**Background**
Electricians, painters and householders need a light folding stepladder of the 6 ft class, for use indoors, on damp sites and out of a van. We plan to sell 100,000 a year. We are a ladder maker with riveting lines, saws, presses, drilling jigs and a welding bay. Our regular suppliers cover die casting, plating, timber, rubber, roll forming, extrusion in metal and plastic, pultrusion, moulding, tube, cold heading and powder coating.

**Goals**
- Stand the user at least 1.0 m above the floor, with at least 500 mm of ladder above that level to lean against.
- Hold tools and small parts at the top, and a 2 kg paint can by its wire handle.
- Open and lock by hand. Release with a push of no more than 40 N. Stay shut when carried 15 degrees off upright.
- Cost no more than US$45 to make.

**Constraints**
- Rated load 1,000 N (225 lb) on any standing step. Nothing yields at 1.5 times that, and nothing collapses at four times, spread over the middle 90 mm of a step.
- Steps at 305 mm pitch along the rail, with level treads at least 76 mm deep.
- At least 270 mm clear width on every step.
- No tipping when the user's weight moves 200 mm sideways from the middle.
- No visible racking under a 50 N sideways push at the top.
- If someone stands on the top against the rules, 1,000 N must not break it.
- No conducting path between top and floor, dry or damp.
- Feet that grip smooth floors without marking them.
- Open footprint within 650 x 1,200 mm. Folded, within 2,100 mm long and 200 mm thick.
- Mass no more than 8 kg.

---

**Where the user stands, and what that does to the legs**

At 305 mm pitch on a front section leaning 17 degrees, each step rises 291 mm. The third tread is at 868 mm, too low, so the fourth, at 1,159 mm, is the highest standing level. The top at 1,744 mm leaves 585 mm to lean against. A fifth step ties the frame together near the top, but is not for standing.

I first consider steps on both sides. A second flight needs wide rails and treads at the back, over 2 kg more than a plain support, and takes the ladder to about 9 kg. The 8 kg limit rules it out. The rear becomes a light frame with three horizontals, leaning 12.8 degrees.

The pads' middles are 979 mm apart, and a user on the fourth step stands 351 mm behind the front ones. The rear feet therefore carry 1,000 x 351/979, or about 360 N. On a slippery floor the spreaders must hold the feet together. Taking moments about the hinge, 360 x 379/700 gives 195 N for the pair. I size each side for all of it, since the user may stand at one end of a step.

Parallel rails would be simplest, but at the cap's width they put the feet only 163 mm from the middle, less than the 200 mm lean asked for. A flare of 3.6 degrees a side moves the outer pad edges to about 270 mm and still leaves 303 mm clear on the top step.

**Rails that do not conduct**

Aluminium conducts, and timber does when damp. I choose glass-fibre polyester, pultruded as a channel open inward; the program lists it as PBT-GF30, the nearest moulding grade. Pultrusion suits the volume, but gives one constant section with an even wall, here 3 mm. Everything else is sawing and drilling, and one section serves left and right.

The tread sets the front rail's depth. A level 76.2 mm tread measures 72.9 mm square to the rail. With two 3 mm walls and 0.3 mm of play, that needs 79.2 mm, so the web is 79.4 mm. Strength follows easily: the bending moment at the fourth step is about 200 N·m, and one rail alone, with its rivet holes taken out, has about 7,700 mm³ of section modulus, so 26 MPa. The rear rail has a 40 mm web, one 29 mm flange for the rivets and one of 17 mm. At the spreader it sees 360 x 226 = 81 N·m on about 2,300 mm³, or 35 MPa if one rail takes everything.

**Steps and horizontals**

The steps are 6061-T6 extrusions that fit between the rail flanges, with two rivets at each end so that they cannot roll. The tread is 2.4 mm thick and fluted, the legs 1.9 mm, with 6 x 3 mm lips at the bottom to put metal far from the tread. I estimate the section modulus at 1,845 mm³. Step 2 is the longest without braces, 446 mm between rivets. Four times the load on a 90 mm foot gives 4,000 x (446/4 - 90/8)/1,845 = 217 MPa, against a yield of 240.

Steps 1 to 4 share one die and differ in length; step 1 also has two holes for the foot braces. Step 5 has no front lip, because the knee braces lie there. The horizontals are a 19 x 22 mm channel from a third die.

**The top: tray, joint and hinge in one place**

Separate cast hinge brackets and a separate tray would mean more pieces and more fixing. To hold the cost, one polypropylene moulding closes the frame and holds the tools. Its skirts overlap the rails, and three spaced rivets a side stop each rail from turning in it.

The hinge force is √(360² + 195²) = 410 N, possibly all on one side. On the cap's 3.5 mm skirt alone that is 410/(8 x 3.5) = 15 MPa, half the yield of polypropylene, and it would creep. So a 1.52 mm galvanised steel plate lies between skirt and rail, on the cap rivets, and reaches back to the pivot. Its hole is 8.2 mm and the skirt's 8.8 mm, so the 8 mm shoulder bears on steel first. A second plate, 1.9 mm, backs the pivot inside the rear rail.

Ribs 26 mm deep carry the forbidden foot. I estimate 19 MPa and 3.7 mm of sag at 1,000 N.

**Holding it open, and holding it shut**

A cord or chain would be cheaper, but it only limits the opening; a knock could fold the ladder. I use two steel arms a side, 226 and 190 mm long, joined by a folded clip. Pressed down, each arm goes 4 degrees past straight, until the clip's roof lies on the arms' upper edges. A closing force then presses harder on that stop. The feet's outward pull can at most draw the arms straight, which lengthens them by 1 mm.

For flat folding, hinge-to-pivot distance less arm length must be nearly equal in front and behind: 537 and 528 mm. A tab in the clip stops each arm at 90 degrees, just past the folded 88.8.

Disc springs under the clip's rivet heads press with about 650 N. With friction 0.2 on both faces at about 5.3 mm radius, each knuckle resists 2 x 0.2 x 650 x 5.3 = 1.4 N·m. That keeps the clips down and, while the knuckles are dry, the folded ladder shut.

The arms are blanked in a progressive die from S355 and zinc plated. At the rails they turn on shoulder rivets, so the clinch can be driven tight while the shoulder keeps the play.

Friction alone doesn't keep the folded ladder shut. Oil can halve its 9 N·m to 4.5, and at 15 degrees the weight pulls with 5.4. A plastic snap would close by itself, but its grip would have to be found by trial. I use a rubber strap on each rear rail, which buttons over a shoulder rivet on the front rail, 1,070 mm below the hinge. Folded, the two rivets are 65 mm apart, and the strap measures 60 mm from eye to buttonhole. With 61 mm² of rubber at about 3 MPa it pulls with 61 x 3 x 5/60 = 15 N, or 16 N·m about the hinge. One strap is enough, even without friction. While the ladder is open, the buttonhole sits on a second rivet on the rear rail, so that the strap can't swing about. The rivets are those of the spreaders.

**Corners and feet**

The sideways push works on the corners. At the top I put stamped knee braces. At the bottom, the polypropylene foot has a strut that reaches the lowest step or horizontal, so one moulding is sole, rail liner and brace. The rail ends stand on the soles, which keeps the weight off the foot rivets. Ribbed rubber pads snap in and stand 3.5 mm proud.

Bought semi-tubular rivets join most of it; 18 aluminium blind rivets, set from one side, serve the horizontals, knee braces and feet. Washers spread the tails on plastic.

**Building it**

Steps are laid in one front rail and the other rail is pushed on. Feet with their pads, then knee braces, go in from within, and all is riveted. Backing plates and cap follow. The rear frame is built the same way and lifted into the cap; a washer is fed up beside each rear rail and the pivots are set. The spreaders, riveted up beforehand, and the rubber straps go on last.

**Check against the brief**

- Standing level and height above it: met, 1,159 mm against 1,000 and 585 against 500.
- Pitch and tread: met, 304.8 mm, and 76.2 mm over the rounded edges. The tread has nothing to spare over 3 in, so the sawn lean and the die need watching. It is met only as drawn: an extrusion's usual tolerance is more than the 0.2 mm left over 76. Step and rail must become deeper, or a closer tolerance be agreed for the die.
- Clear width: met, 303 mm at the rear edge of the top step, against 270.
- 1.5 times load: met by calculation in steps (at most 89 MPa of 240), rails (at most 53 MPa of the 170 that EN 13706 asks of its lower grade) and hinge (1.5 x 410/(8 x 1.52) = 51 MPa on the steel plate, of about 140). The plastic struts are to be tested.
- Four times load: to be tested. The steps stay just below yield, but rivet bearing in the rails decides: 4,000/(4 x 5 x 3) = 67 MPa, to be set against the pultruder's value.
- Sideways lean: met, 270 mm against 200.
- Racking: to be tested. The rear knee braces are cranked 19 mm and so are springy; their give has to be worked out first, and stiffer ones drawn if it would show.
- Standing on the top: to be tested. It is a tray, not a step.
- Insulation: met in layout, since only plastic joins one step level to the next; a voltage test, dry and damp, remains.
- Footprint: met, 557 x 1,045 mm within 650 x 1,200.
- Folded size: met, 1,860 x 164 mm, with the can hook, within 2,100 x 200.
- Mass: met, 6.9 kg with the rails reckoned as PBT-GF30. The higher glass content of pultruded rails brings it to about 7.6 kg, or 7.9 kg at 2.0 kg/dm³, so their density has to be agreed.
- Release: to be tested. I estimate 15 to 28 N, but this depends on friction, which oil or wear will change. Pressing the clips down by hand to lock takes about the same.
- Staying shut: met by calculation with a strap buttoned to the front rail, 16 N·m against 5.4 N·m of weight, with the heavier pultruded rails. Without it, the ladder has only the knuckles' friction, and once oiled it can swing open.
- Tool and can storage: provided; the hook's 2 kg is to be tested.
- Floor grip and marking: to be tested. The pads are specified only as black rubber; a non-marking compound must be chosen.
- Cost: not costed, so the US$45 isn't shown; it needs suppliers' prices and riveting times. Shared sections, one-piece feet, stamped steel and rivets serve it.

design.py (build123d, millimetres) builds the pieces and their assembly, and ends with product, the parts list, where each made piece names the folder of its shop programs. Its other words: bodies: what moves as one, the first standing still; joins: how the copies of a body hold; joints: a tree, each at 0 in the pose drawn; after: joints that move first; holds_by: the pair that keeps a setting, or hand, or load; lifted: off the floor for this move; flexible: thin and springy; stops: copies that meet at the end of a range; loops: pins that close a linkage; order: each copy with the way it comes from, and how far; show: about six seconds of the product at work; set: formed after fitting; carries: the load of its use; yearly: how many are made in a year; spec: the ratings, loads, sizes and flows of such a product. Part 1 of 2:

FILE: design.py
"""Fibreglass stepladder, 6 ft, rated 225 lb."""
from math import atan2, cos, degrees, hypot, radians, sin, tan

from build123d import *


# Stance
HEIGHT, SPREAD, FRONT_BASE, RATING = 1744, 1046, 555, 1000  # RATING in newtons
FRONT_LEAN, REAR_LEAN, FLARE = 17, 12.8, 3.6
FRONT_WEB, REAR_WEB, FLANGE, SHORT_FLANGE, RAIL_CORNER = 79.4, 40, 29, 17, 4.5
GAUGE = 17  # from the web to the line of rivets in a flange
RAIL_WALL, RAIL_TOP, PIVOT_END = 3, 7, 16  # wall; front rails below the top; rear rails past the pivot
# Steps and rear horizontals, placed by their rivets along the rail
FIRST_STEP, STEP_PITCH, STEPS = 289, 304.8, 5  # 12 in pitch and 3 in tread of ANSI A14.5
STEP_FACE, STEP_RIVET_DROP = 34, 13
STEP_LIP, STEP_PLAY = (6, 3), 0.3  # width and thickness of the legs' return lips; play between the rail's flanges
FLUTE_PITCH, FLUTE_DEPTH, FLUTES, BAND_PITCH, GROOVE = 5, 0.7, 4, 25, (2.5, 1.8)
HORIZONTALS, HORIZONTAL_FACE, HORIZONTAL_DEPTH = (261, 850, 1417), 22, 19
TREAD_WALL, RUNG_WALL, RUNG_CORNER, RUNG_END = 2.4, 1.9, 0.6, 11.5  # RUNG_END: length past the rivets
# Cap, from the middle of its front top edge
CAP_DEPTH, CAP_WALL, CAP_CORNER = 134, 3.5, 7
FRONT_SKIRT, REAR_SKIRT, SKIRT_STEP = 72, 52, (60, 114)
CAP_RIVETS = (16, 21), (63, 21), (61, 55)  # depth in the rail, drop from the top
CAP_SLOT, CAP_SLOT_PITCH, CAP_SLOT_DROP = (69, 10), 169, 20
CUP_AT, CUP_STEPS = (72, 56), ((94, 3), (84, 8), (74, 15))  # diameter, depth
TRAYS = ((-82, 54), (84, 48), 14), ((68, 140), (116, 52), 6)  # parts tray and the ledge over the hook: middle, size, depth
HOOK_W, HOOK_REACH, HOOK_DROP, HOOK_TIP, HOOK_WALL, HOOK_DRAFT = 24, 155, 23, 11, 3, 1  # paint can hook on the rear skirt
TOOL_HOLES = (-32, 106, 30), (-76, 104, 12), (8, 72, 12), (-22, 48, 12)  # x, y, diameter
CAP_RIB, CAP_RIB_DEPTH, CAP_RIBS_X, CAP_RIBS_Y = 2.2, 26, (-6, 18, 44), (16, 85)
CAP_SHORT_RIBS = (-106, 16, 145), (-60, 16, 145), (-32, -15, 85), (92, 16, 145)  # x, from y, to y: clear of slots and holes
RECESS_DRAFT, RIB_DRAFT, SLOT_DRAFT = 10, 0.5, 1
# Hinge
PIVOT_DROP, PIVOT_DEPTH, PLATE_RIVET = 34, 13, (19, 29)  # PLATE_RIVET: depth in the rail, distance below the pivot
PIVOT_PLAY, BACKING_T, BACKING_EDGE, HINGE_PLATE_T, PLATE_EDGE = 0.25, 1.52, 12, 1.9, 8  # play on each side of the cap
# Spreaders
SPREADER_HEIGHT, SPREADER_DEPTH, DROOP = 1011, 29, 4
FOLDED, KNUCKLE_STOP = 88.8, 90  # each arm's turn in the lock: until the rear feet meet the front rails, and until it meets the lock's tab
FRONT_ARM, REAR_ARM, ARM_W, ARM_T = 226, 190, 19, 2.66
ARM_FLATS, ARM_RIB = (32, 16), (3, 1)  # flat ends; width and height of the rib
ARM_STANDOFF = 1.6  # from the web
LOCK_L, LOCK_PITCH, LOCK_BELOW, LOCK_CORNER = 84, 43, 12, 8
LOCK_T, LOCK_BEND, LOCK_BOSS, DIMPLE, DIMPLE_DROP = 1.52, 0.8, (14, 0.8), (3, 1.5), 3  # boss and dimple: diameter, height
TAB_GAP, TAB_RELIEF = 0.3, (2, 3.5)  # from the tab's tip to the other cheek; width and depth of the notch on each side
DISC, DISC_FREE, DISC_FITTED = (6.2, 12.5, 0.7), 1, 0.78  # DIN 2093 A 12.5: bore, outside, thickness; it presses with 650 N
# Catch straps: distance below the hinge; length from eye to buttonhole, finger grip past it, width; length of the buttonhole
CATCH_DROP, CATCH_STRAP, BUTTONHOLE = 1070, (60, 12, 16), 12
# Knee braces: the rivet in the rung from the middle, the rivet in the rail below the rung's
FRONT_KNEE, REAR_KNEE = (94, 76), (118, 62)
KNEE_W, KNEE_T, KNEE_RIB, FRONT_KNEE_FLATS, REAR_KNEE_FLATS = 16, 1.9, (4, 1), (39, 14), (23, 11)
# Foot braces, from the outer corner of the rail on the floor; points are inward, up
FOOT_WALL, FOOT_DRAFT, FOOT_CORNER, STRUT_RIVET_X, TAB_ABOVE = 3, 2.2, 6, 92, 8
FRONT_FOOT_RIVETS, REAR_FOOT_RIVETS, REAR_FOOT_DEPTH = (38, 122), (25, 92), 14
FRONT_FOOT_ROWS = ((3.5, -5, 75.4, 6), (5.5, 30, 75.4, 6), (8, 65, 75.4, 6), (10, 100, 75.4, 6), (13, 135, 75.4, 7), (31, 170, 75, 20),
                   (77, 205, 73, 28), (116, 240, 64, 26), (148, 275, 50, 18), (162, 305, 40, 12))  # the strut's back, its depth and front radius
FRONT_FOOT_RIM, FRONT_FOOT_FAR_RIM = (200, (33, 85), (200, 264)), (170, (32, 115), (182, 290))  # inner edges: radius, its corner, top
REAR_FOOT_RIM, REAR_FOOT_BACK = (140, (44, 88), (198, 234)), ((10, 115), (100, 175), (166, 249))  # the back is an arc through three points
REAR_FOOT_LIP, REAR_STRUT_TIP = 22, 26
# Soles and pads
SOLE_TOP, SOLE_RIM, SOLE_LEDGE, SOLE_CORNER, SOLE_DRAFT, SOLE_FALL = 9, 2.5, 1, 5, 2, 1.5
FRONT_SOLE, REAR_SOLE = (40, 87), (48, 45)
FRONT_STUDS, REAR_STUDS = ((-11, 26), (6, 26), (0, 10)), ((-13, 9), (8, 9))  # each to both sides
STUD_D, STUD_HEAD, STUD_TIP = 5.5, 7, 2
PAD_T, PAD_PROUD, PAD_GROOVE, PAD_PITCH = 5.5, 3.5, (3, 3), 6  # groove: width, depth
# Fasteners
RIVET_D, PIVOT_D, BLIND_D = 5, 6, 4.8
RIVET_HOLE, PIVOT_HOLE, BLIND_HOLE = 5.2, 6.2, 4.9
HINGE_EYE, ARM_EYE = 8.2, 7.3  # the holes that run on the pivots' shoulders
CAP_HOLE, CAP_EYE = 5.6, 8.8  # moulded holes that a rivet crosses aslant; the pivot bears on the steel behind first
LOOSE, FAR_WALL_GAP = 0.2, 0.8  # room at the rear foot braces' lips; the draft of a front one's far wall, which its rivet draws shut
WASHER, PIVOT_WASHER = (5.3, 15, 1), (6.4, 12, 1.6)  # bore, outside, thickness
RIVET_ENDS = {RIVET_D: (9, 1.5, 7.5), PIVOT_D: (11, 1.8, 9), BLIND_D: (10.1, 2, 7)}  # by shank: head, its height, tail as set
CLINCH, TUBE = 0.6, 0.7  # of a semi-tubular rivet, in shank diameters: the length that is rolled over, the bore
SHOULDERS = {"Spreader pivot": (7, 3.8, (11, 2.2)),  # diameter and length; head and its height
             "Hinge pivot": (8, CAP_WALL + BACKING_T + 2 * PIVOT_PLAY, (12, 2.4))}
RIVETS = {  # shank, hole, grip of the shank, height of the head's seat over the wall that the hole is in
    "Rail rivet": (RIVET_D, RIVET_HOLE, RAIL_WALL + RUNG_WALL, 0),
    "Step rivet": (RIVET_D, RIVET_HOLE, RAIL_WALL + STEP_PLAY + RUNG_WALL, 0),
    "Foot rivet": (RIVET_D, RIVET_HOLE, RAIL_WALL + FOOT_WALL + WASHER[2], 0),
    "Cap rivet": (RIVET_D, RIVET_HOLE, CAP_WALL + BACKING_T + RAIL_WALL + WASHER[2], CAP_WALL + BACKING_T),
    "Lock rivet": (PIVOT_D, PIVOT_HOLE, DISC_FITTED + 2 * LOCK_T + ARM_T, DISC_FITTED),
    "Spreader pivot": (RIVET_D, RIVET_HOLE, RAIL_WALL + 2 * WASHER[2], WASHER[2] + SHOULDERS["Spreader pivot"][1]),
    "Hinge pivot": (PIVOT_D, PIVOT_HOLE, PIVOT_WASHER[2] + RAIL_WALL + HINGE_PLATE_T, PIVOT_WASHER[2] + SHOULDERS["Hinge pivot"][1]),
    "Rear blind rivet": (BLIND_D, BLIND_HOLE, RAIL_WALL + RUNG_WALL, 0),
    "Foot blind rivet": (BLIND_D, BLIND_HOLE, RAIL_WALL + FAR_WALL_GAP + FOOT_WALL + WASHER[2], 0),
    "Knee blind rivet": (BLIND_D, BLIND_HOLE, RUNG_WALL + KNEE_T, 0),
    "Strut blind rivet": (BLIND_D, BLIND_HOLE, RUNG_WALL + FOOT_WALL + WASHER[2], 0)}

# Each section has x across, y inward from its outer face and z up its slope.
FRONT = Pos(0, -SPREAD / 2) * Rot(-FRONT_LEAN, 0, 0)
REAR = Pos(0, SPREAD / 2) * Rot(0, 0, 180) * Rot(-REAR_LEAN, 0, 0)
ACROSS, OUTWARD, INWARD, UP = Vector(1, 0, 0), Vector(0, -1, 0), Vector(0, 1, 0), Vector(0, 0, 1)
TAPER, SIDES = tan(radians(FLARE)), (1, -1)


def seen_from(place, point):
    return (place.inverse() * Pos(point)).position


def spot(point, normal, side=1):
    """A place whose z is the normal; side -1 gives its twin on the other side."""
    point, normal = (Vector(side * x, y, z) for x, y, z in (point, normal))
    return Location(Plane(point, z_dir=normal))


def rail_seat(base, side=1):
    return Pos(side * base / 2, 0) * Rot(0, -side * FLARE, 0)


def up_slope(height, depth, lean):
    return (height + depth * sin(radians(lean))) / cos(radians(lean))


def rivet_line(base, along):
    return (rail_seat(base) * Pos(-GAUGE, 0, along)).position


def web_x(section, base, point):
    """Half the width of a section over its webs, on the line across through a point."""
    return base / 2 - seen_from(section, point).Z * TAPER


def on_web(depth, slope, standoff=0):
    """A point of a rail's web, in the rail's own coordinates; with standoff, the foot of a point so far outside it."""
    return Vector(0, depth, slope / cos(radians(FLARE)) - standoff * TAPER)


def pin_foot(section, point, standoff):
    """Where a pin stands on a web, square to it, whose bearing lies on the line across through a point."""
    _, depth, slope = seen_from(section, point)
    return on_web(depth, slope, standoff)


STEP_ALONG = [FIRST_STEP + k * STEP_PITCH for k in range(STEPS)]
STEP_DEPTH = FRONT_WEB - 2 * RAIL_WALL - STEP_PLAY
STEP_RISE = STEP_DEPTH * tan(radians(FRONT_LEAN))  # of its rear edge, up the slope
CAP_SEAT = Pos(0, -SPREAD / 2 + HEIGHT * tan(radians(FRONT_LEAN)) - CAP_WALL / cos(radians(FRONT_LEAN)), HEIGHT)
CAP_POINTS = [on_web(depth, up_slope(HEIGHT - drop, depth, FRONT_LEAN)) for depth, drop in CAP_RIVETS]
PIVOT_SLOPE = up_slope(HEIGHT - PIVOT_DROP, PIVOT_DEPTH, REAR_LEAN)
PIVOT = (REAR * Pos(0, PIVOT_DEPTH, PIVOT_SLOPE)).position
SKIRT_X, HINGE_GAP = web_x(FRONT, FRONT_BASE, PIVOT), PIVOT_WASHER[2] + PIVOT_PLAY
REAR_BASE = 2 * (SKIRT_X - HINGE_GAP + PIVOT_SLOPE * TAPER)
BACKING_HOLES = [(point, RIVET_HOLE) for point in CAP_POINTS]
BACKING_HOLES.insert(2, (pin_foot(FRONT, PIVOT, BACKING_T / 2), HINGE_EYE))  # in their order round the plate
PLATE_POINTS = [pin_foot(REAR, PIVOT, HINGE_GAP + BACKING_T / 2), on_web(PLATE_RIVET[0], PIVOT_SLOPE - PLATE_RIVET[1])]
PLATE_HOLES = list(zip(PLATE_POINTS, (PIVOT_HOLE, RIVET_HOLE)))

# The four pins of a spreader, from front to rear; the lock hangs past dead centre.
FRONT_PIN = (FRONT * Pos(0, SPREADER_DEPTH, up_slope(SPREADER_HEIGHT, SPREADER_DEPTH, FRONT_LEAN))).position
FRONT_KNUCKLE = FRONT_PIN + INWARD.rotate(Axis.X, -DROOP) * FRONT_ARM
REAR_KNUCKLE = FRONT_KNUCKLE + INWARD * LOCK_PITCH
REAR_PIN = REAR_KNUCKLE + INWARD.rotate(Axis.X, DROOP) * REAR_ARM
FRONT_PIN_X, REAR_PIN_X = web_x(FRONT, FRONT_BASE, FRONT_PIN), web_x(REAR, REAR_BASE, REAR_PIN)
LOCK_X, LOCK_GAP = FRONT_PIN_X + ARM_STANDOFF + ARM_T / 2, ARM_T + 2 * LOCK_BOSS[1]
LOCK_ROOF = ARM_W / 2 / cos(radians(DROOP)) + (LOCK_L - LOCK_PITCH) / 2 * tan(radians(DROOP))  # on the open arms' edges
TAB_L = LOCK_PITCH - ARM_W / sin(radians(KNUCKLE_STOP - DROOP)) + 2 * (LOCK_BELOW - LOCK_T) / tan(radians(KNUCKLE_STOP - DROOP))  # between the folded arms

# The catch strap's rivets: the first two lie side by side when the ladder is folded, the third keeps the buttonhole when it is open.
FRONT_PEG = on_web(FRONT_WEB / 2, seen_from(FRONT, PIVOT).Z - CATCH_DROP)
REAR_PEG = on_web(REAR_WEB / 2, PIVOT_SLOPE - CATCH_DROP)
STOW_PEG = REAR_PEG - UP * CATCH_STRAP[0]

# Holes: point, outward direction, the rivet in it and the piece that this holds.
FRONT_RAIL_HOLES = [
    *[((-GAUGE, 0, z), OUTWARD, "Rail rivet", f"Step {k + 1}") for k, z in enumerate(STEP_ALONG)],
    *[((-GAUGE, FRONT_WEB, z + STEP_RISE), INWARD, "Step rivet", f"Step {k + 1}") for k, z in enumerate(STEP_ALONG)],
    *[((-GAUGE, 0, z), OUTWARD, "Foot rivet", "Front foot") for z in FRONT_FOOT_RIVETS],
    ((-GAUGE, FRONT_WEB, FRONT_FOOT_RIVETS[0] + STEP_RISE), INWARD, "Foot blind rivet", "Front foot"),
    ((-GAUGE, 0, STEP_ALONG[-1] - FRONT_KNEE[1]), OUTWARD, "Rail rivet", "Front knee brace"),
    *[(point, ACROSS, "Cap rivet", "Backing plate") for point in CAP_POINTS],
    (pin_foot(FRONT, FRONT_PIN, ARM_STANDOFF + ARM_T / 2), ACROSS, "Spreader pivot", "Front spreader arm"),
    (FRONT_PEG, ACROSS, "Spreader pivot", "Catch strap")]
REAR_RAIL_HOLES = [
    *[((-GAUGE, 0, z), OUTWARD, "Rear blind rivet", f"Horizontal {k + 1}") for k, z in enumerate(HORIZONTALS)],
    ((-GAUGE, 0, HORIZONTALS[-1] - REAR_KNEE[1]), OUTWARD, "Rear blind rivet", "Rear knee brace"),
    *[((0, REAR_FOOT_DEPTH, z), ACROSS, "Foot rivet", "Rear foot") for z in REAR_FOOT_RIVETS],
    (PLATE_POINTS[1], ACROSS, "Rail rivet", "Hinge plate"),
    (PLATE_POINTS[0], ACROSS, "Hinge pivot", "Backing plate"),
    (pin_foot(REAR, REAR_PIN, ARM_STANDOFF + ARM_T / 2), ACROSS, "Spreader pivot", "Rear spreader arm"),
    *[(point, ACROSS, "Spreader pivot", "Catch strap") for point in (REAR_PEG, STOW_PEG)]]
BRACE_HOLES = {
    "Step 1": ((STRUT_RIVET_X, 0, 0), OUTWARD, "Strut blind rivet", "Front foot"),
    "Step 5": ((FRONT_KNEE[0], 0, 0), OUTWARD, "Knee blind rivet", "Front knee brace"),
    "Horizontal 1": ((STRUT_RIVET_X, 0, 0), OUTWARD, "Strut blind rivet", "Rear foot"),
    "Horizontal 3": ((REAR_KNEE[0], HORIZONTAL_DEPTH, 0), INWARD, "Knee blind rivet", "Rear knee brace")}
RUNGS = {  # section, its width on the floor, place along the rail
    **{f"Step {k + 1}": (FRONT, FRONT_BASE, z) for k, z in enumerate(STEP_ALONG)},
    **{f"Horizontal {k + 1}": (REAR, REAR_BASE, z) for k, z in enumerate(HORIZONTALS)}}
FRONT_RAIL_ENDS = [Plane((FRONT * rail_seat(FRONT_BASE)).inverse() * Pos(0, 0, z)) for z in (SOLE_TOP, HEIGHT - RAIL_TOP)]
REAR_RAIL_ENDS = [Plane((REAR * rail_seat(REAR_BASE)).inverse() * Pos(0, 0, SOLE_TOP)), Plane.XY.offset(PLATE_POINTS[0].Z + PIVOT_END)]


def sized(holes):
    return [(Vector(point), way, RIVETS[rivet][1]) for point, way, rivet, _ in holes]


def handed(piece, side):
    return piece if side > 0 else mirror(piece, Plane.YZ)


def rail_section(web, inner_flange):
    with BuildSketch() as section:
        Polygon((0, 0), (0, web), (-inner_flange, web), (-inner_flange, web - RAIL_WALL), (-RAIL_WALL, web - RAIL_WALL),
                (-RAIL_WALL, RAIL_WALL), (-FLANGE, RAIL_WALL), (-FLANGE, 0), align=None)
        fillet(section.vertices().group_by(Axis.X)[-2], RAIL_CORNER - RAIL_WALL)
        fillet(section.vertices().group_by(Axis.X)[-1], RAIL_CORNER)
    return section.sketch


def rail(section, ends, holes):
    with BuildPart() as part:
        extrude(section, 2 * HEIGHT, dir=UP)
        split(bisect_by=ends[0], keep=Keep.TOP)
        split(bisect_by=ends[1], keep=Keep.BOTTOM)
        for point, way, d in sized(holes):
            with Locations(spot(point, way) * Pos(0, 0, -RAIL_WALL / 2)):
                Cylinder(d / 2, 2 * RAIL_WALL, mode=Mode.SUBTRACT)
    return part.part


def make_front_rail(side):
    return handed(rail(rail_section(FRONT_WEB, FLANGE), FRONT_RAIL_ENDS, FRONT_RAIL_HOLES), side)


def make_rear_rail(side):
    return handed(rail(rail_section(REAR_WEB, SHORT_FLANGE), REAR_RAIL_ENDS, REAR_RAIL_HOLES), side)


def step_section(number):
    """A lipped channel with its legs along the rail flanges and a level, fluted tread; the origin is at the front rivets."""
    top, hem, under = STEP_RIVET_DROP, STEP_RIVET_DROP - STEP_FACE, STEP_RIVET_DROP - TREAD_WALL / cos(radians(FRONT_LEAN))
    tip, lip = RUNG_WALL + STEP_LIP[0], hem + STEP_LIP[1]
    lipped = [(0, top), (0, hem), (tip, hem), (tip, lip), (RUNG_WALL, lip), (RUNG_WALL, under)]
    plain = [(0, top), (0, hem), (RUNG_WALL, hem), (RUNG_WALL, under)]  # the top step's front leg, on which the knee braces lie
    corners = (plain if number == STEPS else lipped) + [(STEP_DEPTH - y, z) for y, z in lipped[::-1]]
    wave = [((k - FLUTES) * FLUTE_PITCH / 2, -FLUTE_DEPTH * (k % 2)) for k in range(2 * FLUTES + 1)]
    with BuildSketch() as band:
        with BuildLine():
            FilletPolyline((wave[0][0] - 1, 0), *wave, (wave[-1][0] + 1, 0), radius=2 * FLUTE_DEPTH)
            Polyline((wave[0][0] - 1, 0), (0, 1), (wave[-1][0] + 1, 0))
        make_face()
    with BuildSketch() as section:
        Polygon(*[(y, z + y * STEP_RISE / STEP_DEPTH) for y, z in corners], align=None)
        fillet(section.vertices(), RUNG_CORNER)
        with Locations(Location((STEP_DEPTH / 2, top + STEP_RISE / 2), FRONT_LEAN)):
            with GridLocations(BAND_PITCH, 0, 3, 1):
                add(band.sketch, mode=Mode.SUBTRACT)
            with GridLocations(BAND_PITCH, 0, 2, 1):
                with Locations((0, -TREAD_WALL)):
                    SlotOverall(2 * GROOVE[0], TREAD_WALL)  # a bead under each groove
                RectangleRounded(GROOVE[0], 2 * GROOVE[1], RUNG_CORNER, mode=Mode.SUBTRACT)
    return section.sketch


def horizontal_section():
    """A channel, open below; the origin is at the rivets in its rear leg."""
    with BuildSketch() as section:
        with Locations((HORIZONTAL_DEPTH / 2, 0)):
            Rectangle(HORIZONTAL_DEPTH, HORIZONTAL_FACE)
            with Locations((0, -RUNG_WALL)):
                Rectangle(HORIZONTAL_DEPTH - 2 * RUNG_WALL, HORIZONTAL_FACE, mode=Mode.SUBTRACT)
        fillet(section.vertices(), RUNG_CORNER)
    return section.sketch


def rung_seat(name):
    section, base, along = RUNGS[name]
    return section * Pos(0, RAIL_WALL, rivet_line(base, along).Z)


def rung_ends(name):
    """Both ends are sawn to the flare of the rails."""
    return [Plane((side * (rivet_line(*RUNGS[name][1:]).X + RUNG_END), 0, 0), z_dir=(side, 0, TAPER)) for side in (-1, 1)]


def rung_holes(name):
    _, base, along = RUNGS[name]
    origin = UP * rivet_line(base, along).Z + INWARD * RAIL_WALL
    holes = [((rail_seat(base) * Pos(point - way * (RAIL_WALL + STEP_PLAY * (way == INWARD)))).position - origin, way, d)
             for point, way, d in sized(hole for hole in FRONT_RAIL_HOLES + REAR_RAIL_HOLES if hole[3] == name)]
    holes += sized([BRACE_HOLES[name]] if name in BRACE_HOLES else [])
    return [(Vector(side * point.X, point.Y, point.Z), way, d) for point, way, d in holes for side in SIDES]


def rung(name, section):
    with BuildPart() as part:
        extrude(Plane.YZ * section, FRONT_BASE / 2, both=True)
        for end in rung_ends(name):
            split(bisect_by=end, keep=Keep.BOTTOM)
        for point, way, d in rung_holes(name):
            with Locations(spot(point, way)):
                Cylinder(d / 2, 2 * RUNG_WALL, mode=Mode.SUBTRACT)
    return part.part


def make_step(number):
    return rung(f"Step {number}", step_section(number))


def make_horizontal(number):
    return rung(f"Horizontal {number}", horizontal_section())

def cap_body(inset):
    """The cap's outside, or with inset its inside: the skirts lie along the rails, the recesses sink into the top."""
    to_cap = CAP_SEAT.inverse() * FRONT
    skirts = [Plane(to_cap * rail_seat(FRONT_BASE, side) * spot((BACKING_T + CAP_WALL, 0, 0), ACROSS, side)) for side in SIDES]
    skirts += [Plane((0, 0, 0), z_dir=OUTWARD.rotate(Axis.X, -FRONT_LEAN)), Plane((0, CAP_DEPTH, 0), z_dir=INWARD.rotate(Axis.X, REAR_LEAN))]
    with BuildPart() as body:
        with Locations((0, 0, -inset)):
            Box(FRONT_BASE, FRONT_BASE, FRONT_SKIRT + 10, align=(Align.CENTER, Align.CENTER, Align.MAX))
        for skirt in skirts:
            split(bisect_by=skirt.offset(-inset), keep=Keep.BOTTOM)
        fillet(body.edges() - body.faces().sort_by(Axis.Z)[0].edges(), CAP_CORNER - inset)
        for at, (length, width), depth in TRAYS:
            with BuildSketch(), Locations(at):
                RectangleRounded(length + 2 * inset, width + 2 * inset, 10 + inset)
            extrude(amount=-depth - inset, taper=RECESS_DRAFT, mode=Mode.SUBTRACT)
        for d, depth in CUP_STEPS:
            with BuildSketch(), Locations(CUP_AT):
                Circle(d / 2 + inset)
            extrude(amount=-depth - inset, taper=RECESS_DRAFT, mode=Mode.SUBTRACT)
    return body.part

def cap_room():
    """The hollow under the cap, between its ribs."""
    inside = cap_body(CAP_WALL)
    left, right = CAP_SHORT_RIBS[0][0], CAP_SHORT_RIBS[-1][0]
    ribs = [((x, CAP_DEPTH / 2), (CAP_RIB, 2 * CAP_DEPTH)) for x in CAP_RIBS_X]
    ribs += [((x, (y0 + y1) / 2), (CAP_RIB, y1 - y0)) for x, y0, y1 in CAP_SHORT_RIBS]
    ribs += [(((left + right) / 2, y), (right - left + CAP_RIB, CAP_RIB)) for y in CAP_RIBS_Y]
    with BuildPart() as room:
        add(inside)
        for at, size in ribs:
            with BuildSketch(), Locations(at):
                Rectangle(*size)
            extrude(amount=-CAP_WALL - CAP_RIB_DEPTH, taper=RIB_DRAFT, mode=Mode.SUBTRACT)
    return room.part


def below_cap():
    """All that lies under the hem of the skirts, which sweeps up over the rear rails."""
    low, high = (SKIRT_STEP[0], -FRONT_SKIRT), (SKIRT_STEP[1], -REAR_SKIRT)
    with BuildPart() as below:
        with BuildSketch(Plane.YZ):
            with BuildLine():
                Spline(low, high, tangents=((1, 0), (1, 0)))
                Polyline(high, (2 * CAP_DEPTH, high[1]), (2 * CAP_DEPTH, 2 * low[1]), (-CAP_DEPTH, 2 * low[1]), (-CAP_DEPTH, low[1]), low)
            make_face()
        extrude(amount=FRONT_BASE / 2, both=True)
    return below.part


def cap_openings():
    """What cuts the rivet holes in the right and left skirt, and the slots in the front one."""
    points = [(FRONT * rail_seat(FRONT_BASE) * Pos(point + ACROSS * (BACKING_T + CAP_WALL / 2))).position for point in CAP_POINTS]
    with BuildPart() as side:
        with BuildSketch(Plane.YZ.offset(SKIRT_X - 5)):
            for point, d in [(point, CAP_HOLE) for point in points] + [(PIVOT, CAP_EYE)]:
                with Locations(tuple(seen_from(CAP_SEAT, point))[1:]):
                    Circle(d / 2)
        extrude(amount=20)
    with BuildPart() as front:
        with BuildSketch(Plane.XZ), Locations((0, -CAP_SLOT_DROP)), GridLocations(CAP_SLOT_PITCH, 0, 2, 1):
            RectangleRounded(*CAP_SLOT, 3)
        extrude(amount=30, taper=-SLOT_DRAFT)
    return side.part, handed(side.part, -1), front.part


def can_hook():
    """The bail of a paint can lies across two cheeks, and hangs clear of the skirt; the wall that joins them stands up as a tip."""
    saddle, outer = Plane((TRAYS[1][0][0], HOOK_REACH, -HOOK_DROP)), (Align.CENTER, Align.MAX)
    with BuildPart() as hook:
        with BuildSketch(saddle):
            RectangleRounded(HOOK_W, HOOK_W, HOOK_WALL / 3, align=outer)
            with Locations((0, -HOOK_WALL)):
                Rectangle(HOOK_W - 2 * HOOK_WALL, HOOK_W, align=outer, mode=Mode.SUBTRACT)
        extrude(amount=-REAR_SKIRT, taper=-HOOK_DRAFT)
        with BuildSketch(saddle):
            RectangleRounded(HOOK_W, HOOK_WALL, HOOK_WALL / 3, align=outer)
        extrude(amount=HOOK_TIP, taper=HOOK_DRAFT)
    return hook.part


def make_cap():
    outside, cuts = [cap_body(0), can_hook()], [cap_room(), below_cap(), *cap_openings()]
    with BuildPart() as cap:
        add(outside)
        for cut in cuts:
            add(cut, mode=Mode.SUBTRACT)
        for x, y, d in TOOL_HOLES:
            with Locations((x, y)):
                Hole(d / 2, CAP_WALL)
    return cap.part


def flat_holes(holes):
    """A plate's holes in its own plane, the first of them at the origin."""
    return [(tuple(point - holes[0][0])[1:], d) for point, d in holes]


def plate(holes, edge, thickness):
    """A flat plate on a rail's web, which reaches so far round its holes."""
    points = [point for point, _ in flat_holes(holes)]
    with BuildPart() as part:
        with BuildSketch():
            if len(points) == 2:
                SlotCenterPoint(Vector(points[1]) / 2, points[1], 2 * edge)
            else:
                Polygon(*points[::-1], align=None)
                offset(amount=edge)
            for point, d in flat_holes(holes):
                with Locations(point):
                    Circle(d / 2, mode=Mode.SUBTRACT)
        extrude(amount=thickness, dir=UP)
    return part.part


def make_backing_plate():
    """It lies between the cap's skirt and the front rail, and carries the hinge pivot in steel to the three cap rivets."""
    return plate(BACKING_HOLES, BACKING_EDGE, BACKING_T)


def make_hinge_plate():
    return plate(PLATE_HOLES, PLATE_EDGE, HINGE_PLATE_T)


def knee_ends(name, knee):
    """A knee brace's rivets in its rung and in the rail."""
    _, base, along = RUNGS[name]
    return Vector(knee[0], 0, rivet_line(base, along).Z), rivet_line(base, along - knee[1])


FRONT_KNEE_ENDS, REAR_KNEE_ENDS = knee_ends("Step 5", FRONT_KNEE), knee_ends("Horizontal 3", REAR_KNEE)
STRAPS = {  # length between the holes, rise of the second, flat ends, width, thickness, rib, holes
    "front knee": ((FRONT_KNEE_ENDS[1] - FRONT_KNEE_ENDS[0]).length, RUNG_WALL, FRONT_KNEE_FLATS, KNEE_W, KNEE_T, KNEE_RIB, (BLIND_HOLE, RIVET_HOLE)),
    "rear knee": ((REAR_KNEE_ENDS[1] - REAR_KNEE_ENDS[0]).length, -HORIZONTAL_DEPTH, REAR_KNEE_FLATS, KNEE_W, KNEE_T, KNEE_RIB, (BLIND_HOLE, BLIND_HOLE)),
    "front arm": (FRONT_ARM, 0, ARM_FLATS, ARM_W, ARM_T, ARM_RIB, (PIVOT_HOLE, ARM_EYE)),
    "rear arm": (REAR_ARM, REAR_PIN_X - FRONT_PIN_X, ARM_FLATS, ARM_W, ARM_T, ARM_RIB, (PIVOT_HOLE, ARM_EYE))}
STRAP_BEND, RIB_END = 2, 3.5  # inside radius, and the rib's distance from a bend, in thicknesses


def strap_middle(length, rise, flats, t):
    """The underside of a strap's slanted part, its length and its slant."""
    run = length - sum(flats)
    slant = degrees(atan2(rise, run))
    return Plane(Pos(flats[0] + run / 2, 0, (rise + t) / 2) * Rot(0, -slant, 0)).offset(-t / 2), hypot(run, rise), slant


def strap(length, rise, flats, width, t, rib, holes):
    """A cranked strip with round ends and a pressed rib."""
    middle, span, _ = strap_middle(length, rise, flats, t)
    path = (-width, t / 2), (flats[0], t / 2), (length - flats[1], rise + t / 2), (length + width, rise + t / 2)
    with BuildPart() as part:
        with BuildSketch(Plane.XZ):
            with BuildLine():
                FilletPolyline(*path, radius=(STRAP_BEND + 0.5) * t) if rise else Line(path[0], path[-1])
            trace(line_width=t)
        extrude(amount=width, both=True)
        with BuildSketch():
            SlotCenterPoint((length / 2, 0), (length, 0), width)
            for x, d in zip((0, length), holes):
                with Locations((x, 0)):
                    Circle(d / 2, mode=Mode.SUBTRACT)
        extrude(amount=length, both=True, mode=Mode.INTERSECT)
        for level, mode in ((t, Mode.ADD), (0, Mode.SUBTRACT)):
            with BuildSketch(middle.offset(level)):
                SlotOverall(span - 2 * RIB_END * t, rib[0] + 2 * rib[1])
            extrude(amount=rib[1], taper=45, mode=mode)
    return part.part


def make_front_knee_brace():
    return strap(*STRAPS["front knee"])


def make_rear_knee_brace():
    return strap(*STRAPS["rear knee"])


def make_front_arm():
    return strap(*STRAPS["front arm"])


def make_rear_arm():
    return strap(*STRAPS["rear arm"])


def make_lock():
    """A clip folded over both arms, which it grips between bosses. Its roof stops them past dead centre, its tab when they are folded."""
    cheek = -LOCK_GAP / 2 - LOCK_T
    with BuildPart() as lock:
        with BuildSketch(Plane.XZ):
            for grow, mode in ((LOCK_T, Mode.ADD), (0, Mode.SUBTRACT)):
                with Locations((0, LOCK_ROOF + grow)):
                    RectangleRounded(LOCK_GAP + 2 * grow, LOCK_L, LOCK_BEND + grow, align=(Align.CENTER, Align.MAX), mode=mode)
        extrude(amount=LOCK_L / 2, both=True)
        with BuildSketch(Plane.YZ), Locations((0, -LOCK_BELOW)):
            RectangleRounded(LOCK_L, LOCK_L, LOCK_CORNER, align=(Align.CENTER, Align.MIN))
        extrude(amount=LOCK_L, both=True, mode=Mode.INTERSECT)
        with BuildSketch(Plane.YZ), Locations((0, -LOCK_BELOW)):
            Rectangle(TAB_L, 2 * (LOCK_T + LOCK_BEND))
            with GridLocations(TAB_L + TAB_RELIEF[0], 0, 2, 1):
                SlotOverall(2 * TAB_RELIEF[1], TAB_RELIEF[0], rotation=90)
        extrude(amount=cheek, mode=Mode.SUBTRACT)
        with BuildSketch(Plane.XZ):
            with BuildLine():
                FilletPolyline((cheek + LOCK_T / 2, TAB_RELIEF[1] - LOCK_BELOW), (cheek + LOCK_T / 2, LOCK_T / 2 - LOCK_BELOW),
                               (LOCK_GAP / 2 - TAB_GAP, LOCK_T / 2 - LOCK_BELOW), radius=LOCK_BEND + LOCK_T / 2)
            trace(line_width=LOCK_T)
        extrude(amount=TAB_L / 2, both=True)
        for (d, height), y, z in ((DIMPLE, 0, -DIMPLE_DROP), (LOCK_BOSS, -LOCK_PITCH / 2, 0), (LOCK_BOSS, LOCK_PITCH / 2, 0)):
            for depth, mode in ((0, Mode.ADD), (LOCK_T, Mode.SUBTRACT)):
                with BuildSketch(*[spot((LOCK_GAP / 2 + depth, y, z), -ACROSS, side) for side in SIDES]):
                    Circle(d / 2 + height)
                extrude(amount=height, taper=45, mode=mode)
        with Locations(Plane.YZ), GridLocations(LOCK_PITCH, 0, 2, 1):
            Hole(PIVOT_HOLE / 2)
    return lock.part


def stud_points(studs):
    return [(x, side * y) for x, y in studs for side in SIDES]


def sole_floor(size):
    """Inside the brace the sole falls toward its open side, as draft."""
    return Pos(size[0] / 2 - SOLE_LEDGE - RAIL_WALL - FOOT_WALL, 0, SOLE_TOP) * Rot(0, -SOLE_FALL, 0)


def sole(size, studs):
    """The plate under a rail's end, with a pocket for the pad and holes for its studs."""
    with BuildPart() as part:
        with BuildSketch(Plane.XY.offset(SOLE_TOP)):
            RectangleRounded(*size, SOLE_CORNER)
        extrude(amount=PAD_PROUD - SOLE_TOP, taper=SOLE_DRAFT)
        with BuildSketch(Plane.XY.offset(PAD_T)):
            RectangleRounded(size[0] - 2 * SOLE_RIM, size[1] - 2 * SOLE_RIM, SOLE_CORNER - SOLE_RIM)
        extrude(amount=-PAD_T, taper=-SOLE_DRAFT, mode=Mode.SUBTRACT)
        with Locations(*stud_points(studs)):
            Hole(STUD_D / 2)
    return part.part


def pad(size, studs):
    """A ribbed rubber pad, whose studs snap through the sole."""
    with BuildPart() as part:
        with BuildSketch():
            RectangleRounded(size[0] - 2 * SOLE_RIM, size[1] - 2 * SOLE_RIM, SOLE_CORNER - SOLE_RIM)
        extrude(amount=PAD_T)
        with BuildSketch(Plane.YZ), GridLocations(PAD_PITCH, 0, size[1] // PAD_PITCH - 1, 1):
            SlotOverall(2 * PAD_GROOVE[1], PAD_GROOVE[0], rotation=90)
        extrude(amount=size[0], both=True, mode=Mode.SUBTRACT)
        floor = sole_floor(size).position
        with Locations(*[(x, y, floor.Z - (floor.X - x - STUD_HEAD / 2) * tan(radians(SOLE_FALL))) for x, y in stud_points(studs)]):
            Cylinder(STUD_D / 2, SOLE_TOP - PAD_T, align=(Align.CENTER, Align.CENTER, Align.MAX))
            Cone(STUD_HEAD / 2, STUD_D / 2 - 0.5, STUD_TIP, align=(Align.CENTER, Align.CENTER, Align.MIN))
    return part.part


def make_front_pad():
    return pad(FRONT_SOLE, FRONT_STUDS)


def make_rear_pad():
    return pad(REAR_SOLE, REAR_STUDS)


def make_catch_strap():
    """It lies along the rear rail on two rivets; its lower end moves to the front rail's rivet when the ladder is folded."""
    length, grip, width = CATCH_STRAP
    with BuildPart() as part:
        with BuildSketch():
            SlotCenterPoint((0, -(length + grip) / 2), (0, -length - grip), width)
            Circle(ARM_EYE / 2, mode=Mode.SUBTRACT)
            with Locations((0, (BUTTONHOLE - ARM_EYE) / 2 - length)):
                SlotOverall(BUTTONHOLE, ARM_EYE, rotation=90, mode=Mode.SUBTRACT)
        extrude(amount=SHOULDERS["Spreader pivot"][1], dir=UP)
    return part.part


def sole_seat(lean, web, size):
    """The middle of a sole on the floor, in its foot brace."""
    return Rot(lean, 0, 0) * Pos(SOLE_LEDGE - size[0] / 2, SOLE_TOP * tan(radians(lean)) + web / 2 / cos(radians(lean)))


FRONT_SOLE_SEAT, REAR_SOLE_SEAT = sole_seat(FRONT_LEAN, FRONT_WEB, FRONT_SOLE), sole_seat(REAR_LEAN, REAR_WEB, REAR_SOLE)
FRONT_FLOOR, REAR_FLOOR = Plane(FRONT_SOLE_SEAT * sole_floor(FRONT_SOLE)), Plane(REAR_SOLE_SEAT * sole_floor(REAR_SOLE))
FRONT_TAB = Vector(STRUT_RIVET_X - FRONT_BASE / 2, RAIL_WALL + RUNG_WALL, rivet_line(0, STEP_ALONG[0]).Z)
REAR_TAB = Vector(STRUT_RIVET_X - REAR_BASE / 2, RAIL_WALL + RUNG_WALL, rivet_line(0, HORIZONTALS[0]).Z)


def foot_holes(name, rail_holes, tab):
    """A foot brace's holes, square to its walls and to the size of their rivets."""
    return [(tab, OUTWARD, BLIND_HOLE)] + [((rail_seat(0) * Pos(point - way * RAIL_WALL)).position, way.rotate(Axis.Y, -FLARE), d)
                                           for point, way, d in sized(hole for hole in rail_holes if hole[3] == name)]


FRONT_FOOT_HOLES, REAR_FOOT_HOLES = foot_holes("Front foot", FRONT_RAIL_HOLES, FRONT_TAB), foot_holes("Rear foot", REAR_RAIL_HOLES, REAR_TAB)


def drilled(moulding, holes):
    with BuildPart() as foot:
        add(moulding)
        for point, way, d in holes:
            with Locations(spot(point, way)):
                Hole(d / 2, FOOT_WALL + 1)
    return foot.part


def inside_rim(rim, floor, start=-FRONT_BASE / 2):
    """All that lies inward of a foot brace's curved edge and over its floor, from the depth start on."""
    (radius, (x0, z0), (x1, z1)), far = rim, FRONT_BASE
    with BuildPart() as inside:
        with BuildSketch(Plane.XZ.offset(-start)):
            with BuildLine():
                FilletPolyline((-x0, -far), (-x0, z0), (-x1, z1), radius=radius)
                Polyline((-x1, z1), (-x1, far), (-far, far), (-far, -far), (-x0, -far))
            make_face()
        extrude(amount=far, dir=INWARD)
        split(bisect_by=floor, keep=Keep.TOP)
    return inside.part


def front_foot_body(inset):
    """The strut's outside, or with inset its hollow: a trough that fills the rail and narrows toward the step."""
    rows, reach = FRONT_FOOT_ROWS, FRONT_BASE / 2 - STRUT_RIVET_X / 2
    hem = FRONT_TAB.Z + STEP_RIVET_DROP - STEP_FACE
    over_lip = hem + STEP_LIP[1] + (RUNG_WALL + STEP_LIP[0]) * tan(radians(FRONT_LEAN))
    with BuildPart() as body:
        for k, (back, z, depth, radius) in enumerate(rows):
            under, over = rows[max(k - 1, 0)], rows[min(k + 1, len(rows) - 1)]
            x, near, far = -back - inset * hypot(1, (over[0] - under[0]) / (over[1] - under[1])), RAIL_WALL + inset, depth - inset
            with BuildSketch(Plane.XY.offset(z)) as section:
                Polygon((-reach, near), (x, near), (x, far), (-reach, far + (reach + x) * tan(radians(FOOT_DRAFT))), align=None)
                for corner, r in zip(section.vertices().group_by(Axis.X)[-1].sort_by(Axis.Y), (radius, FOOT_CORNER)):
                    fillet(section.vertices().sort_by_distance(corner)[0], r - inset)
        loft()
        split(bisect_by=FRONT_FLOOR if inset else Plane(FRONT_SOLE_SEAT).offset(SOLE_TOP), keep=Keep.TOP)
        split(bisect_by=Plane.XY.offset(FRONT_TAB.Z + TAB_ABOVE), keep=Keep.BOTTOM)
        with Locations((0, FRONT_TAB.Y + inset, hem - inset)):  # a rebate for the step's front leg
            Box(FRONT_BASE, FRONT_WEB, FRONT_WEB, align=(Align.CENTER, Align.MAX, Align.MIN), mode=Mode.SUBTRACT)
        with BuildSketch(Plane.XZ):  # and a groove for its lip
            Polygon((-reach, hem - inset), (0, hem - inset), (0, over_lip + inset + reach * tan(radians(FOOT_DRAFT))), (-reach, over_lip + inset), align=None)
        extrude(amount=FRONT_TAB.Y + STEP_LIP[0] + STEP_PLAY + inset, dir=INWARD, mode=Mode.SUBTRACT)
    return body.part


def front_foot_cuts():
    return [front_foot_body(FOOT_WALL), inside_rim(FRONT_FOOT_RIM, FRONT_FLOOR), inside_rim(FRONT_FOOT_FAR_RIM, FRONT_FLOOR, FRONT_WEB / 3)]


def front_foot_moulding():
    outside, cuts, base = front_foot_body(0), front_foot_cuts(), FRONT_SOLE_SEAT * sole(FRONT_SOLE, FRONT_STUDS)
    with BuildPart() as foot:
        add([outside, base])
        for cut in cuts:
            add(cut, mode=Mode.SUBTRACT)
    return foot.part


def make_front_foot(side):
    return handed(drilled(front_foot_moulding(), FRONT_FOOT_HOLES), side)


def rear_foot_prism(inset):
    """What lies inward of the rail's web, over the sole and under the strut's curved flange."""
    back = Edge.make_three_point_arc(*[(-x, 0, z) for x, z in REAR_FOOT_BACK])
    with BuildPart() as prism:
        Box(FRONT_BASE, 4 * REAR_WEB, 2 * (REAR_TAB.Z - FOOT_WALL))
        split(bisect_by=Plane(rail_seat(0) * spot((-RAIL_WALL - inset, 0, 0), ACROSS)), keep=Keep.BOTTOM)
        split(bisect_by=REAR_FLOOR if inset else Plane(REAR_SOLE_SEAT).offset(SOLE_TOP), keep=Keep.TOP)
        with Locations(back.arc_center):
            Cylinder(back.radius + inset, FRONT_BASE, rotation=(90, 0, 0), mode=Mode.SUBTRACT)
    return prism.part


REAR_LIP = Vector(-REAR_FOOT_LIP - REAR_FOOT_BACK[0][1] * TAPER, REAR_WEB - RAIL_WALL - LOOSE)  # the deepest point of the brace
REAR_NEAR, REAR_FAR = Plane((0, RAIL_WALL, 0), z_dir=INWARD), Plane(REAR_LIP, z_dir=INWARD.rotate(Axis.Z, -FOOT_DRAFT))
REAR_OPEN = Plane(rail_seat(0) * spot((-REAR_FOOT_LIP, 0, 0), ACROSS))


def rear_foot_cuts():
    hollow = split(rear_foot_prism(FOOT_WALL), REAR_NEAR.offset(FOOT_WALL))
    return [split(hollow, REAR_FAR.offset(-FOOT_WALL), Keep.BOTTOM), split(hollow, REAR_OPEN, Keep.BOTTOM), inside_rim(REAR_FOOT_RIM, REAR_FLOOR)]

def rear_foot_moulding():
    """A web along the rear flange, with a curved flange on top and a liner in the rail."""
    taper = Plane(REAR_LIP, z_dir=(Vector(-REAR_FOOT_BACK[-1][0], REAR_STRUT_TIP) - REAR_LIP).cross(UP))
    outside, cuts, base = rear_foot_prism(0), rear_foot_cuts(), REAR_SOLE_SEAT * sole(REAR_SOLE, REAR_STUDS)
    with BuildPart() as foot:
        add(outside)
        split(bisect_by=REAR_NEAR, keep=Keep.TOP)
        for plane in (REAR_FAR, taper):
            split(bisect_by=plane, keep=Keep.BOTTOM)
        fillet(foot.faces().sort_by(Axis.X)[-1].edges().sort_by(SortBy.LENGTH)[-2:], RAIL_CORNER - RAIL_WALL)
        add(base)
        for cut in cuts:
            add(cut, mode=Mode.SUBTRACT)
        with Locations((0, RAIL_WALL, REAR_TAB.Z)):  # a seat for the horizontal
            Box(FRONT_BASE, 2 * HORIZONTAL_DEPTH, HORIZONTAL_FACE, mode=Mode.SUBTRACT)
        with Locations(REAR_TAB + UP * TAB_ABOVE):  # the tab inside it
            Box(2 * (REAR_FOOT_RIM[-1][0] + REAR_TAB.X), FOOT_WALL, HORIZONTAL_FACE + FOOT_WALL, align=(Align.CENTER, Align.MIN, Align.MAX))
    return foot.part


def make_rear_foot(side):
    return handed(drilled(rear_foot_moulding(), REAR_FOOT_HOLES), side)

def make_rivet(name):
    """A semi-tubular rivet with an oval head, plain or with a shoulder, or a blind rivet; all as set."""
    d, _, grip, _ = RIVETS[name]
    shoulder, length, (head, crown) = SHOULDERS.get(name, (d, 0, RIVET_ENDS[d][:2]))
    foot, tail, bore = -length - grip, RIVET_ENDS[d][2] / 2, TUBE * d / 2
    neck = [(shoulder / 2, 0), (shoulder / 2, -length)] if length else []
    with BuildPart() as rivet:
        with BuildSketch(Plane.XZ):
            with BuildLine():
                dome = TangentArc((0, crown), (head / 2, crown / 4), tangent=(1, 0))
                Polyline(dome @ 1, (head / 2, 0), *neck, (d / 2, -length), (d / 2, foot), (tail, foot))
                if d == BLIND_D:  # body and mandrel stub as one
                    end = ThreePointArc((tail, foot), (0.9 * tail, foot - d / 2), (d / 2, foot - d))
                    Polyline(end @ 1, (0, foot - d), dome @ 0)
                else:
                    end = ThreePointArc((tail, foot), ((tail + bore) / 2, foot - 0.2 * d), (bore, foot))
                    Polyline(end @ 1, (0, foot + 0.2 * d), dome @ 0)
            make_face()
        revolve(axis=Axis.Z)
        if d == BLIND_D:
            with Locations((0, 0, crown)):
                Hole(0.3 * d, 0.7 * crown)
    return rivet.part


def make_disc_spring():
    """At its free height; the lock rivet's head presses it down to DISC_FITTED."""
    bore, outside, thickness = DISC
    with BuildPart() as disc:
        with BuildSketch(Plane.XZ):
            Polygon((outside / 2, 0), (outside / 2, thickness), (bore / 2, DISC_FREE), (bore / 2, DISC_FREE - thickness), align=None)
        revolve(axis=Axis.Z)
    return disc.part


def make_washer(bore, outside, thickness):
    with BuildPart() as washer:
        Cylinder(outside / 2, thickness, align=(Align.CENTER, Align.CENTER, Align.MIN))
        Hole(bore / 2)
    return washer.part


def knee_seat(section, ends, depth, way, side):
    upper, lower = (Vector(side * point.X, depth, point.Z) for point in ends)
    return section * Location(Plane(upper, x_dir=lower - upper, z_dir=way))


def arm_seat(knuckle, pin, side):
    return Location(Plane(knuckle + ACROSS * side * (LOCK_X - ARM_T / 2), x_dir=pin - knuckle, z_dir=ACROSS * side))


def plate_seat(section, base, point, top, thickness, side):
    """Its outer face lies at the height top over the web."""
    x = top - thickness if side > 0 else -top
    return section * rail_seat(base, side) * Location(Plane(point + ACROSS * x, x_dir=INWARD, z_dir=ACROSS))


def pad_seat(section, base, seat, side):
    middle = (section * Pos(base / 2, 0) * seat).position
    return Pos(side * abs(middle.X), middle.Y) * Rot(0, 0, 90 - 90 * side)


HANDS = {1: "right", -1: "left"}
PLACES, STACKS = {}, []  # where the copies of each fastener lie; for each rivet its copy, its outer and inner washers, what it joins and its way out
WASHERS = {  # on each kind of rivet: the washer, and the height of its underside over the wall that the hole is in
    **{name: [("Washer", -RIVETS[name][2])] for name in ("Foot rivet", "Foot blind rivet", "Strut blind rivet")},
    "Cap rivet": [("Washer", -RAIL_WALL - WASHER[2])],
    "Spreader pivot": [("Washer", 0), ("Washer", -RAIL_WALL - WASHER[2])],
    "Hinge pivot": [("Pivot washer", 0)],
    "Lock rivet": [("Disc spring", 0)]}


def copy_of(piece, side):
    if piece in RUNGS or piece == "Cap":
        return f"{piece}-1"
    return f"{piece} {HANDS[side]}-1" if piece.endswith(("rail", "foot")) else f"{piece}-{SIDES.index(side) + 1}"


def fasten(name, place):
    PLACES.setdefault(name, []).append(place)
    return f"{name}-{len(PLACES[name])}"


def rivet_up(seat, wall, hole, side, turn=1):
    """Places the rivet of one hole in a wall, with its washers; turn is -1 in the rear section, which faces the other way."""
    point, way, name, held = hole
    proud = KNEE_T if name == "Knee blind rivet" and way == INWARD else RIVETS[name][3]
    mouth = seat * spot(point, way, side * turn)
    washers = [(fasten(kind, mouth * Pos(0, 0, height)), height) for kind, height in WASHERS.get(name, [])]
    outer, inner = [copy for copy, height in washers if height >= 0], [copy for copy, height in washers if height < 0]
    STACKS.append((fasten(name, mouth * Pos(0, 0, proud)), outer, inner, copy_of(wall, side), copy_of(held, side), Plane(mouth).z_dir))


for side in SIDES:
    for hole in FRONT_RAIL_HOLES:
        rivet_up(FRONT * rail_seat(FRONT_BASE, side), "Front rail", hole, side)
    for hole in REAR_RAIL_HOLES:
        rivet_up(REAR * rail_seat(REAR_BASE, -side), "Rear rail", hole, side, -1)
    for name, hole in BRACE_HOLES.items():
        rivet_up(rung_seat(name), name, hole, side, 1 if "Step" in name else -1)
    for knuckle, arm in ((FRONT_KNUCKLE, "Front spreader arm"), (REAR_KNUCKLE, "Rear spreader arm")):
        rivet_up(Pos(), "Spreader lock", (knuckle + ACROSS * (LOCK_X + ARM_T / 2 + LOCK_T), ACROSS, "Lock rivet", arm), side)


def copies(piece, places):
    return [place * piece for place in places]


if __name__ == "__main__":
    assembly = Compound(children=[
        FRONT * rail_seat(FRONT_BASE, 1) * make_front_rail(1),  # Front rail right-1
        FRONT * rail_seat(FRONT_BASE, -1) * make_front_rail(-1),  # Front rail left-1
        REAR * rail_seat(REAR_BASE, -1) * make_rear_rail(-1),  # Rear rail right-1
        REAR * rail_seat(REAR_BASE, 1) * make_rear_rail(1),  # Rear rail left-1
        rung_seat("Step 1") * make_step(1),  # Step 1-1
        rung_seat("Step 2") * make_step(2),  # Step 2-1
        rung_seat("Step 3") * make_step(3),  # Step 3-1
        rung_seat("Step 4") * make_step(4),  # Step 4-1
        rung_seat("Step 5") * make_step(5),  # Step 5-1
        rung_seat("Horizontal 1") * make_horizontal(1),  # Horizontal 1-1
        rung_seat("Horizontal 2") * make_horizontal(2),  # Horizontal 2-1
        rung_seat("Horizontal 3") * make_horizontal(3),  # Horizontal 3-1
        CAP_SEAT * make_cap(),  # Cap-1
        FRONT * Pos(FRONT_BASE / 2, 0) * make_front_foot(1),  # Front foot right-1
        FRONT * Pos(-FRONT_BASE / 2, 0) * make_front_foot(-1),  # Front foot left-1
        REAR * Pos(-REAR_BASE / 2, 0) * make_rear_foot(-1),  # Rear foot right-1
        REAR * Pos(REAR_BASE / 2, 0) * make_rear_foot(1),  # Rear foot left-1
        *copies(make_front_pad(), [pad_seat(FRONT, FRONT_BASE, FRONT_SOLE_SEAT, s) for s in SIDES]),  # Front pad
        *copies(make_rear_pad(), [pad_seat(REAR, REAR_BASE, REAR_SOLE_SEAT, s) for s in SIDES]),  # Rear pad
        *copies(make_catch_strap(), [plate_seat(REAR, REAR_BASE, REAR_PEG, RIVETS["Spreader pivot"][3], SHOULDERS["Spreader pivot"][1], -s) for s in SIDES]),  # Catch strap
        *copies(make_front_knee_brace(), [knee_seat(FRONT, FRONT_KNEE_ENDS, RAIL_WALL + RUNG_WALL + KNEE_T, OUTWARD, s) for s in SIDES]),  # Front knee brace
        *copies(make_rear_knee_brace(), [knee_seat(REAR, REAR_KNEE_ENDS, RAIL_WALL + HORIZONTAL_DEPTH, INWARD, -s) for s in SIDES]),  # Rear knee brace
        *copies(make_backing_plate(), [plate_seat(FRONT, FRONT_BASE, CAP_POINTS[0], BACKING_T, BACKING_T, s) for s in SIDES]),  # Backing plate
        *copies(make_hinge_plate(), [plate_seat(REAR, REAR_BASE, PLATE_POINTS[0], -RAIL_WALL, HINGE_PLATE_T, -s) for s in SIDES]),  # Hinge plate
        *copies(make_front_arm(), [arm_seat(FRONT_KNUCKLE, FRONT_PIN, s) for s in SIDES]),  # Front spreader arm
        *copies(make_rear_arm(), [arm_seat(REAR_KNUCKLE, REAR_PIN, s) for s in SIDES]),  # Rear spreader arm
        *copies(make_lock(), [Pos((FRONT_KNUCKLE + REAR_KNUCKLE) / 2 + ACROSS * s * LOCK_X) * Rot(0, 0, 90 + 90 * s) for s in SIDES]),  # Spreader lock
        *copies(make_rivet("Rail rivet"), PLACES["Rail rivet"]),  # Rail rivet
        *copies(make_rivet("Step rivet"), PLACES["Step rivet"]),  # Step rivet
        *copies(make_rivet("Foot rivet"), PLACES["Foot rivet"]),  # Foot rivet
        *copies(make_rivet("Cap rivet"), PLACES["Cap rivet"]),  # Cap rivet
        *copies(make_rivet("Lock rivet"), PLACES["Lock rivet"]),  # Lock rivet
        *copies(make_rivet("Spreader pivot"), PLACES["Spreader pivot"]),  # Spreader pivot
        *copies(make_rivet("Hinge pivot"), PLACES["Hinge pivot"]),  # Hinge pivot
        *copies(make_rivet("Rear blind rivet"), PLACES["Rear blind rivet"]),  # Rear blind rivet
        *copies(make_rivet("Foot blind rivet"), PLACES["Foot blind rivet"]),  # Foot blind rivet
        *copies(make_rivet("Knee blind rivet"), PLACES["Knee blind rivet"]),  # Knee blind rivet
        *copies(make_rivet("Strut blind rivet"), PLACES["Strut blind rivet"]),  # Strut blind rivet
        *copies(make_washer(*WASHER), PLACES["Washer"]),  # Washer
        *copies(make_washer(*PIVOT_WASHER), PLACES["Pivot washer"]),  # Pivot washer
        *copies(make_disc_spring(), PLACES["Disc spring"]),  # Disc spring
    ])


def made(names, material, finish, **more):
    return {name: {"folder": name.lower().replace(" ", "_"), "material": material, "finish": finish, **more} for name in names}


def put(names, way, travel=60):
    return {"put": [names] if isinstance(names, str) else names, "from": way, "travel": travel}


def from_within(name, lift, across):
    """Comes from below between the rails, then sideways into its place."""
    return {"put": [name], "path": [lift, ACROSS * across, -UP * 100]}


def riveting(*kinds, of, room=50):
    """The steps that set the rivets of those kinds in the pieces whose names begin so; washers go on first."""
    steps = []
    for rivet, outer, inner, wall, held, way in STACKS:
        way_in = -1 if "right" in wall + held else 1
        if rivet.startswith(kinds) and wall.startswith(of):
            steps += [put(washer, way) for washer in outer] + [from_within(washer, -way * 3, way_in * room) for washer in inner] + [put(rivet, way)]
    return steps


def fasteners(*walls):
    return [copy for rivet, outer, inner, wall, *_ in STACKS if wall.startswith(walls) for copy in (rivet, *outer, *inner)]
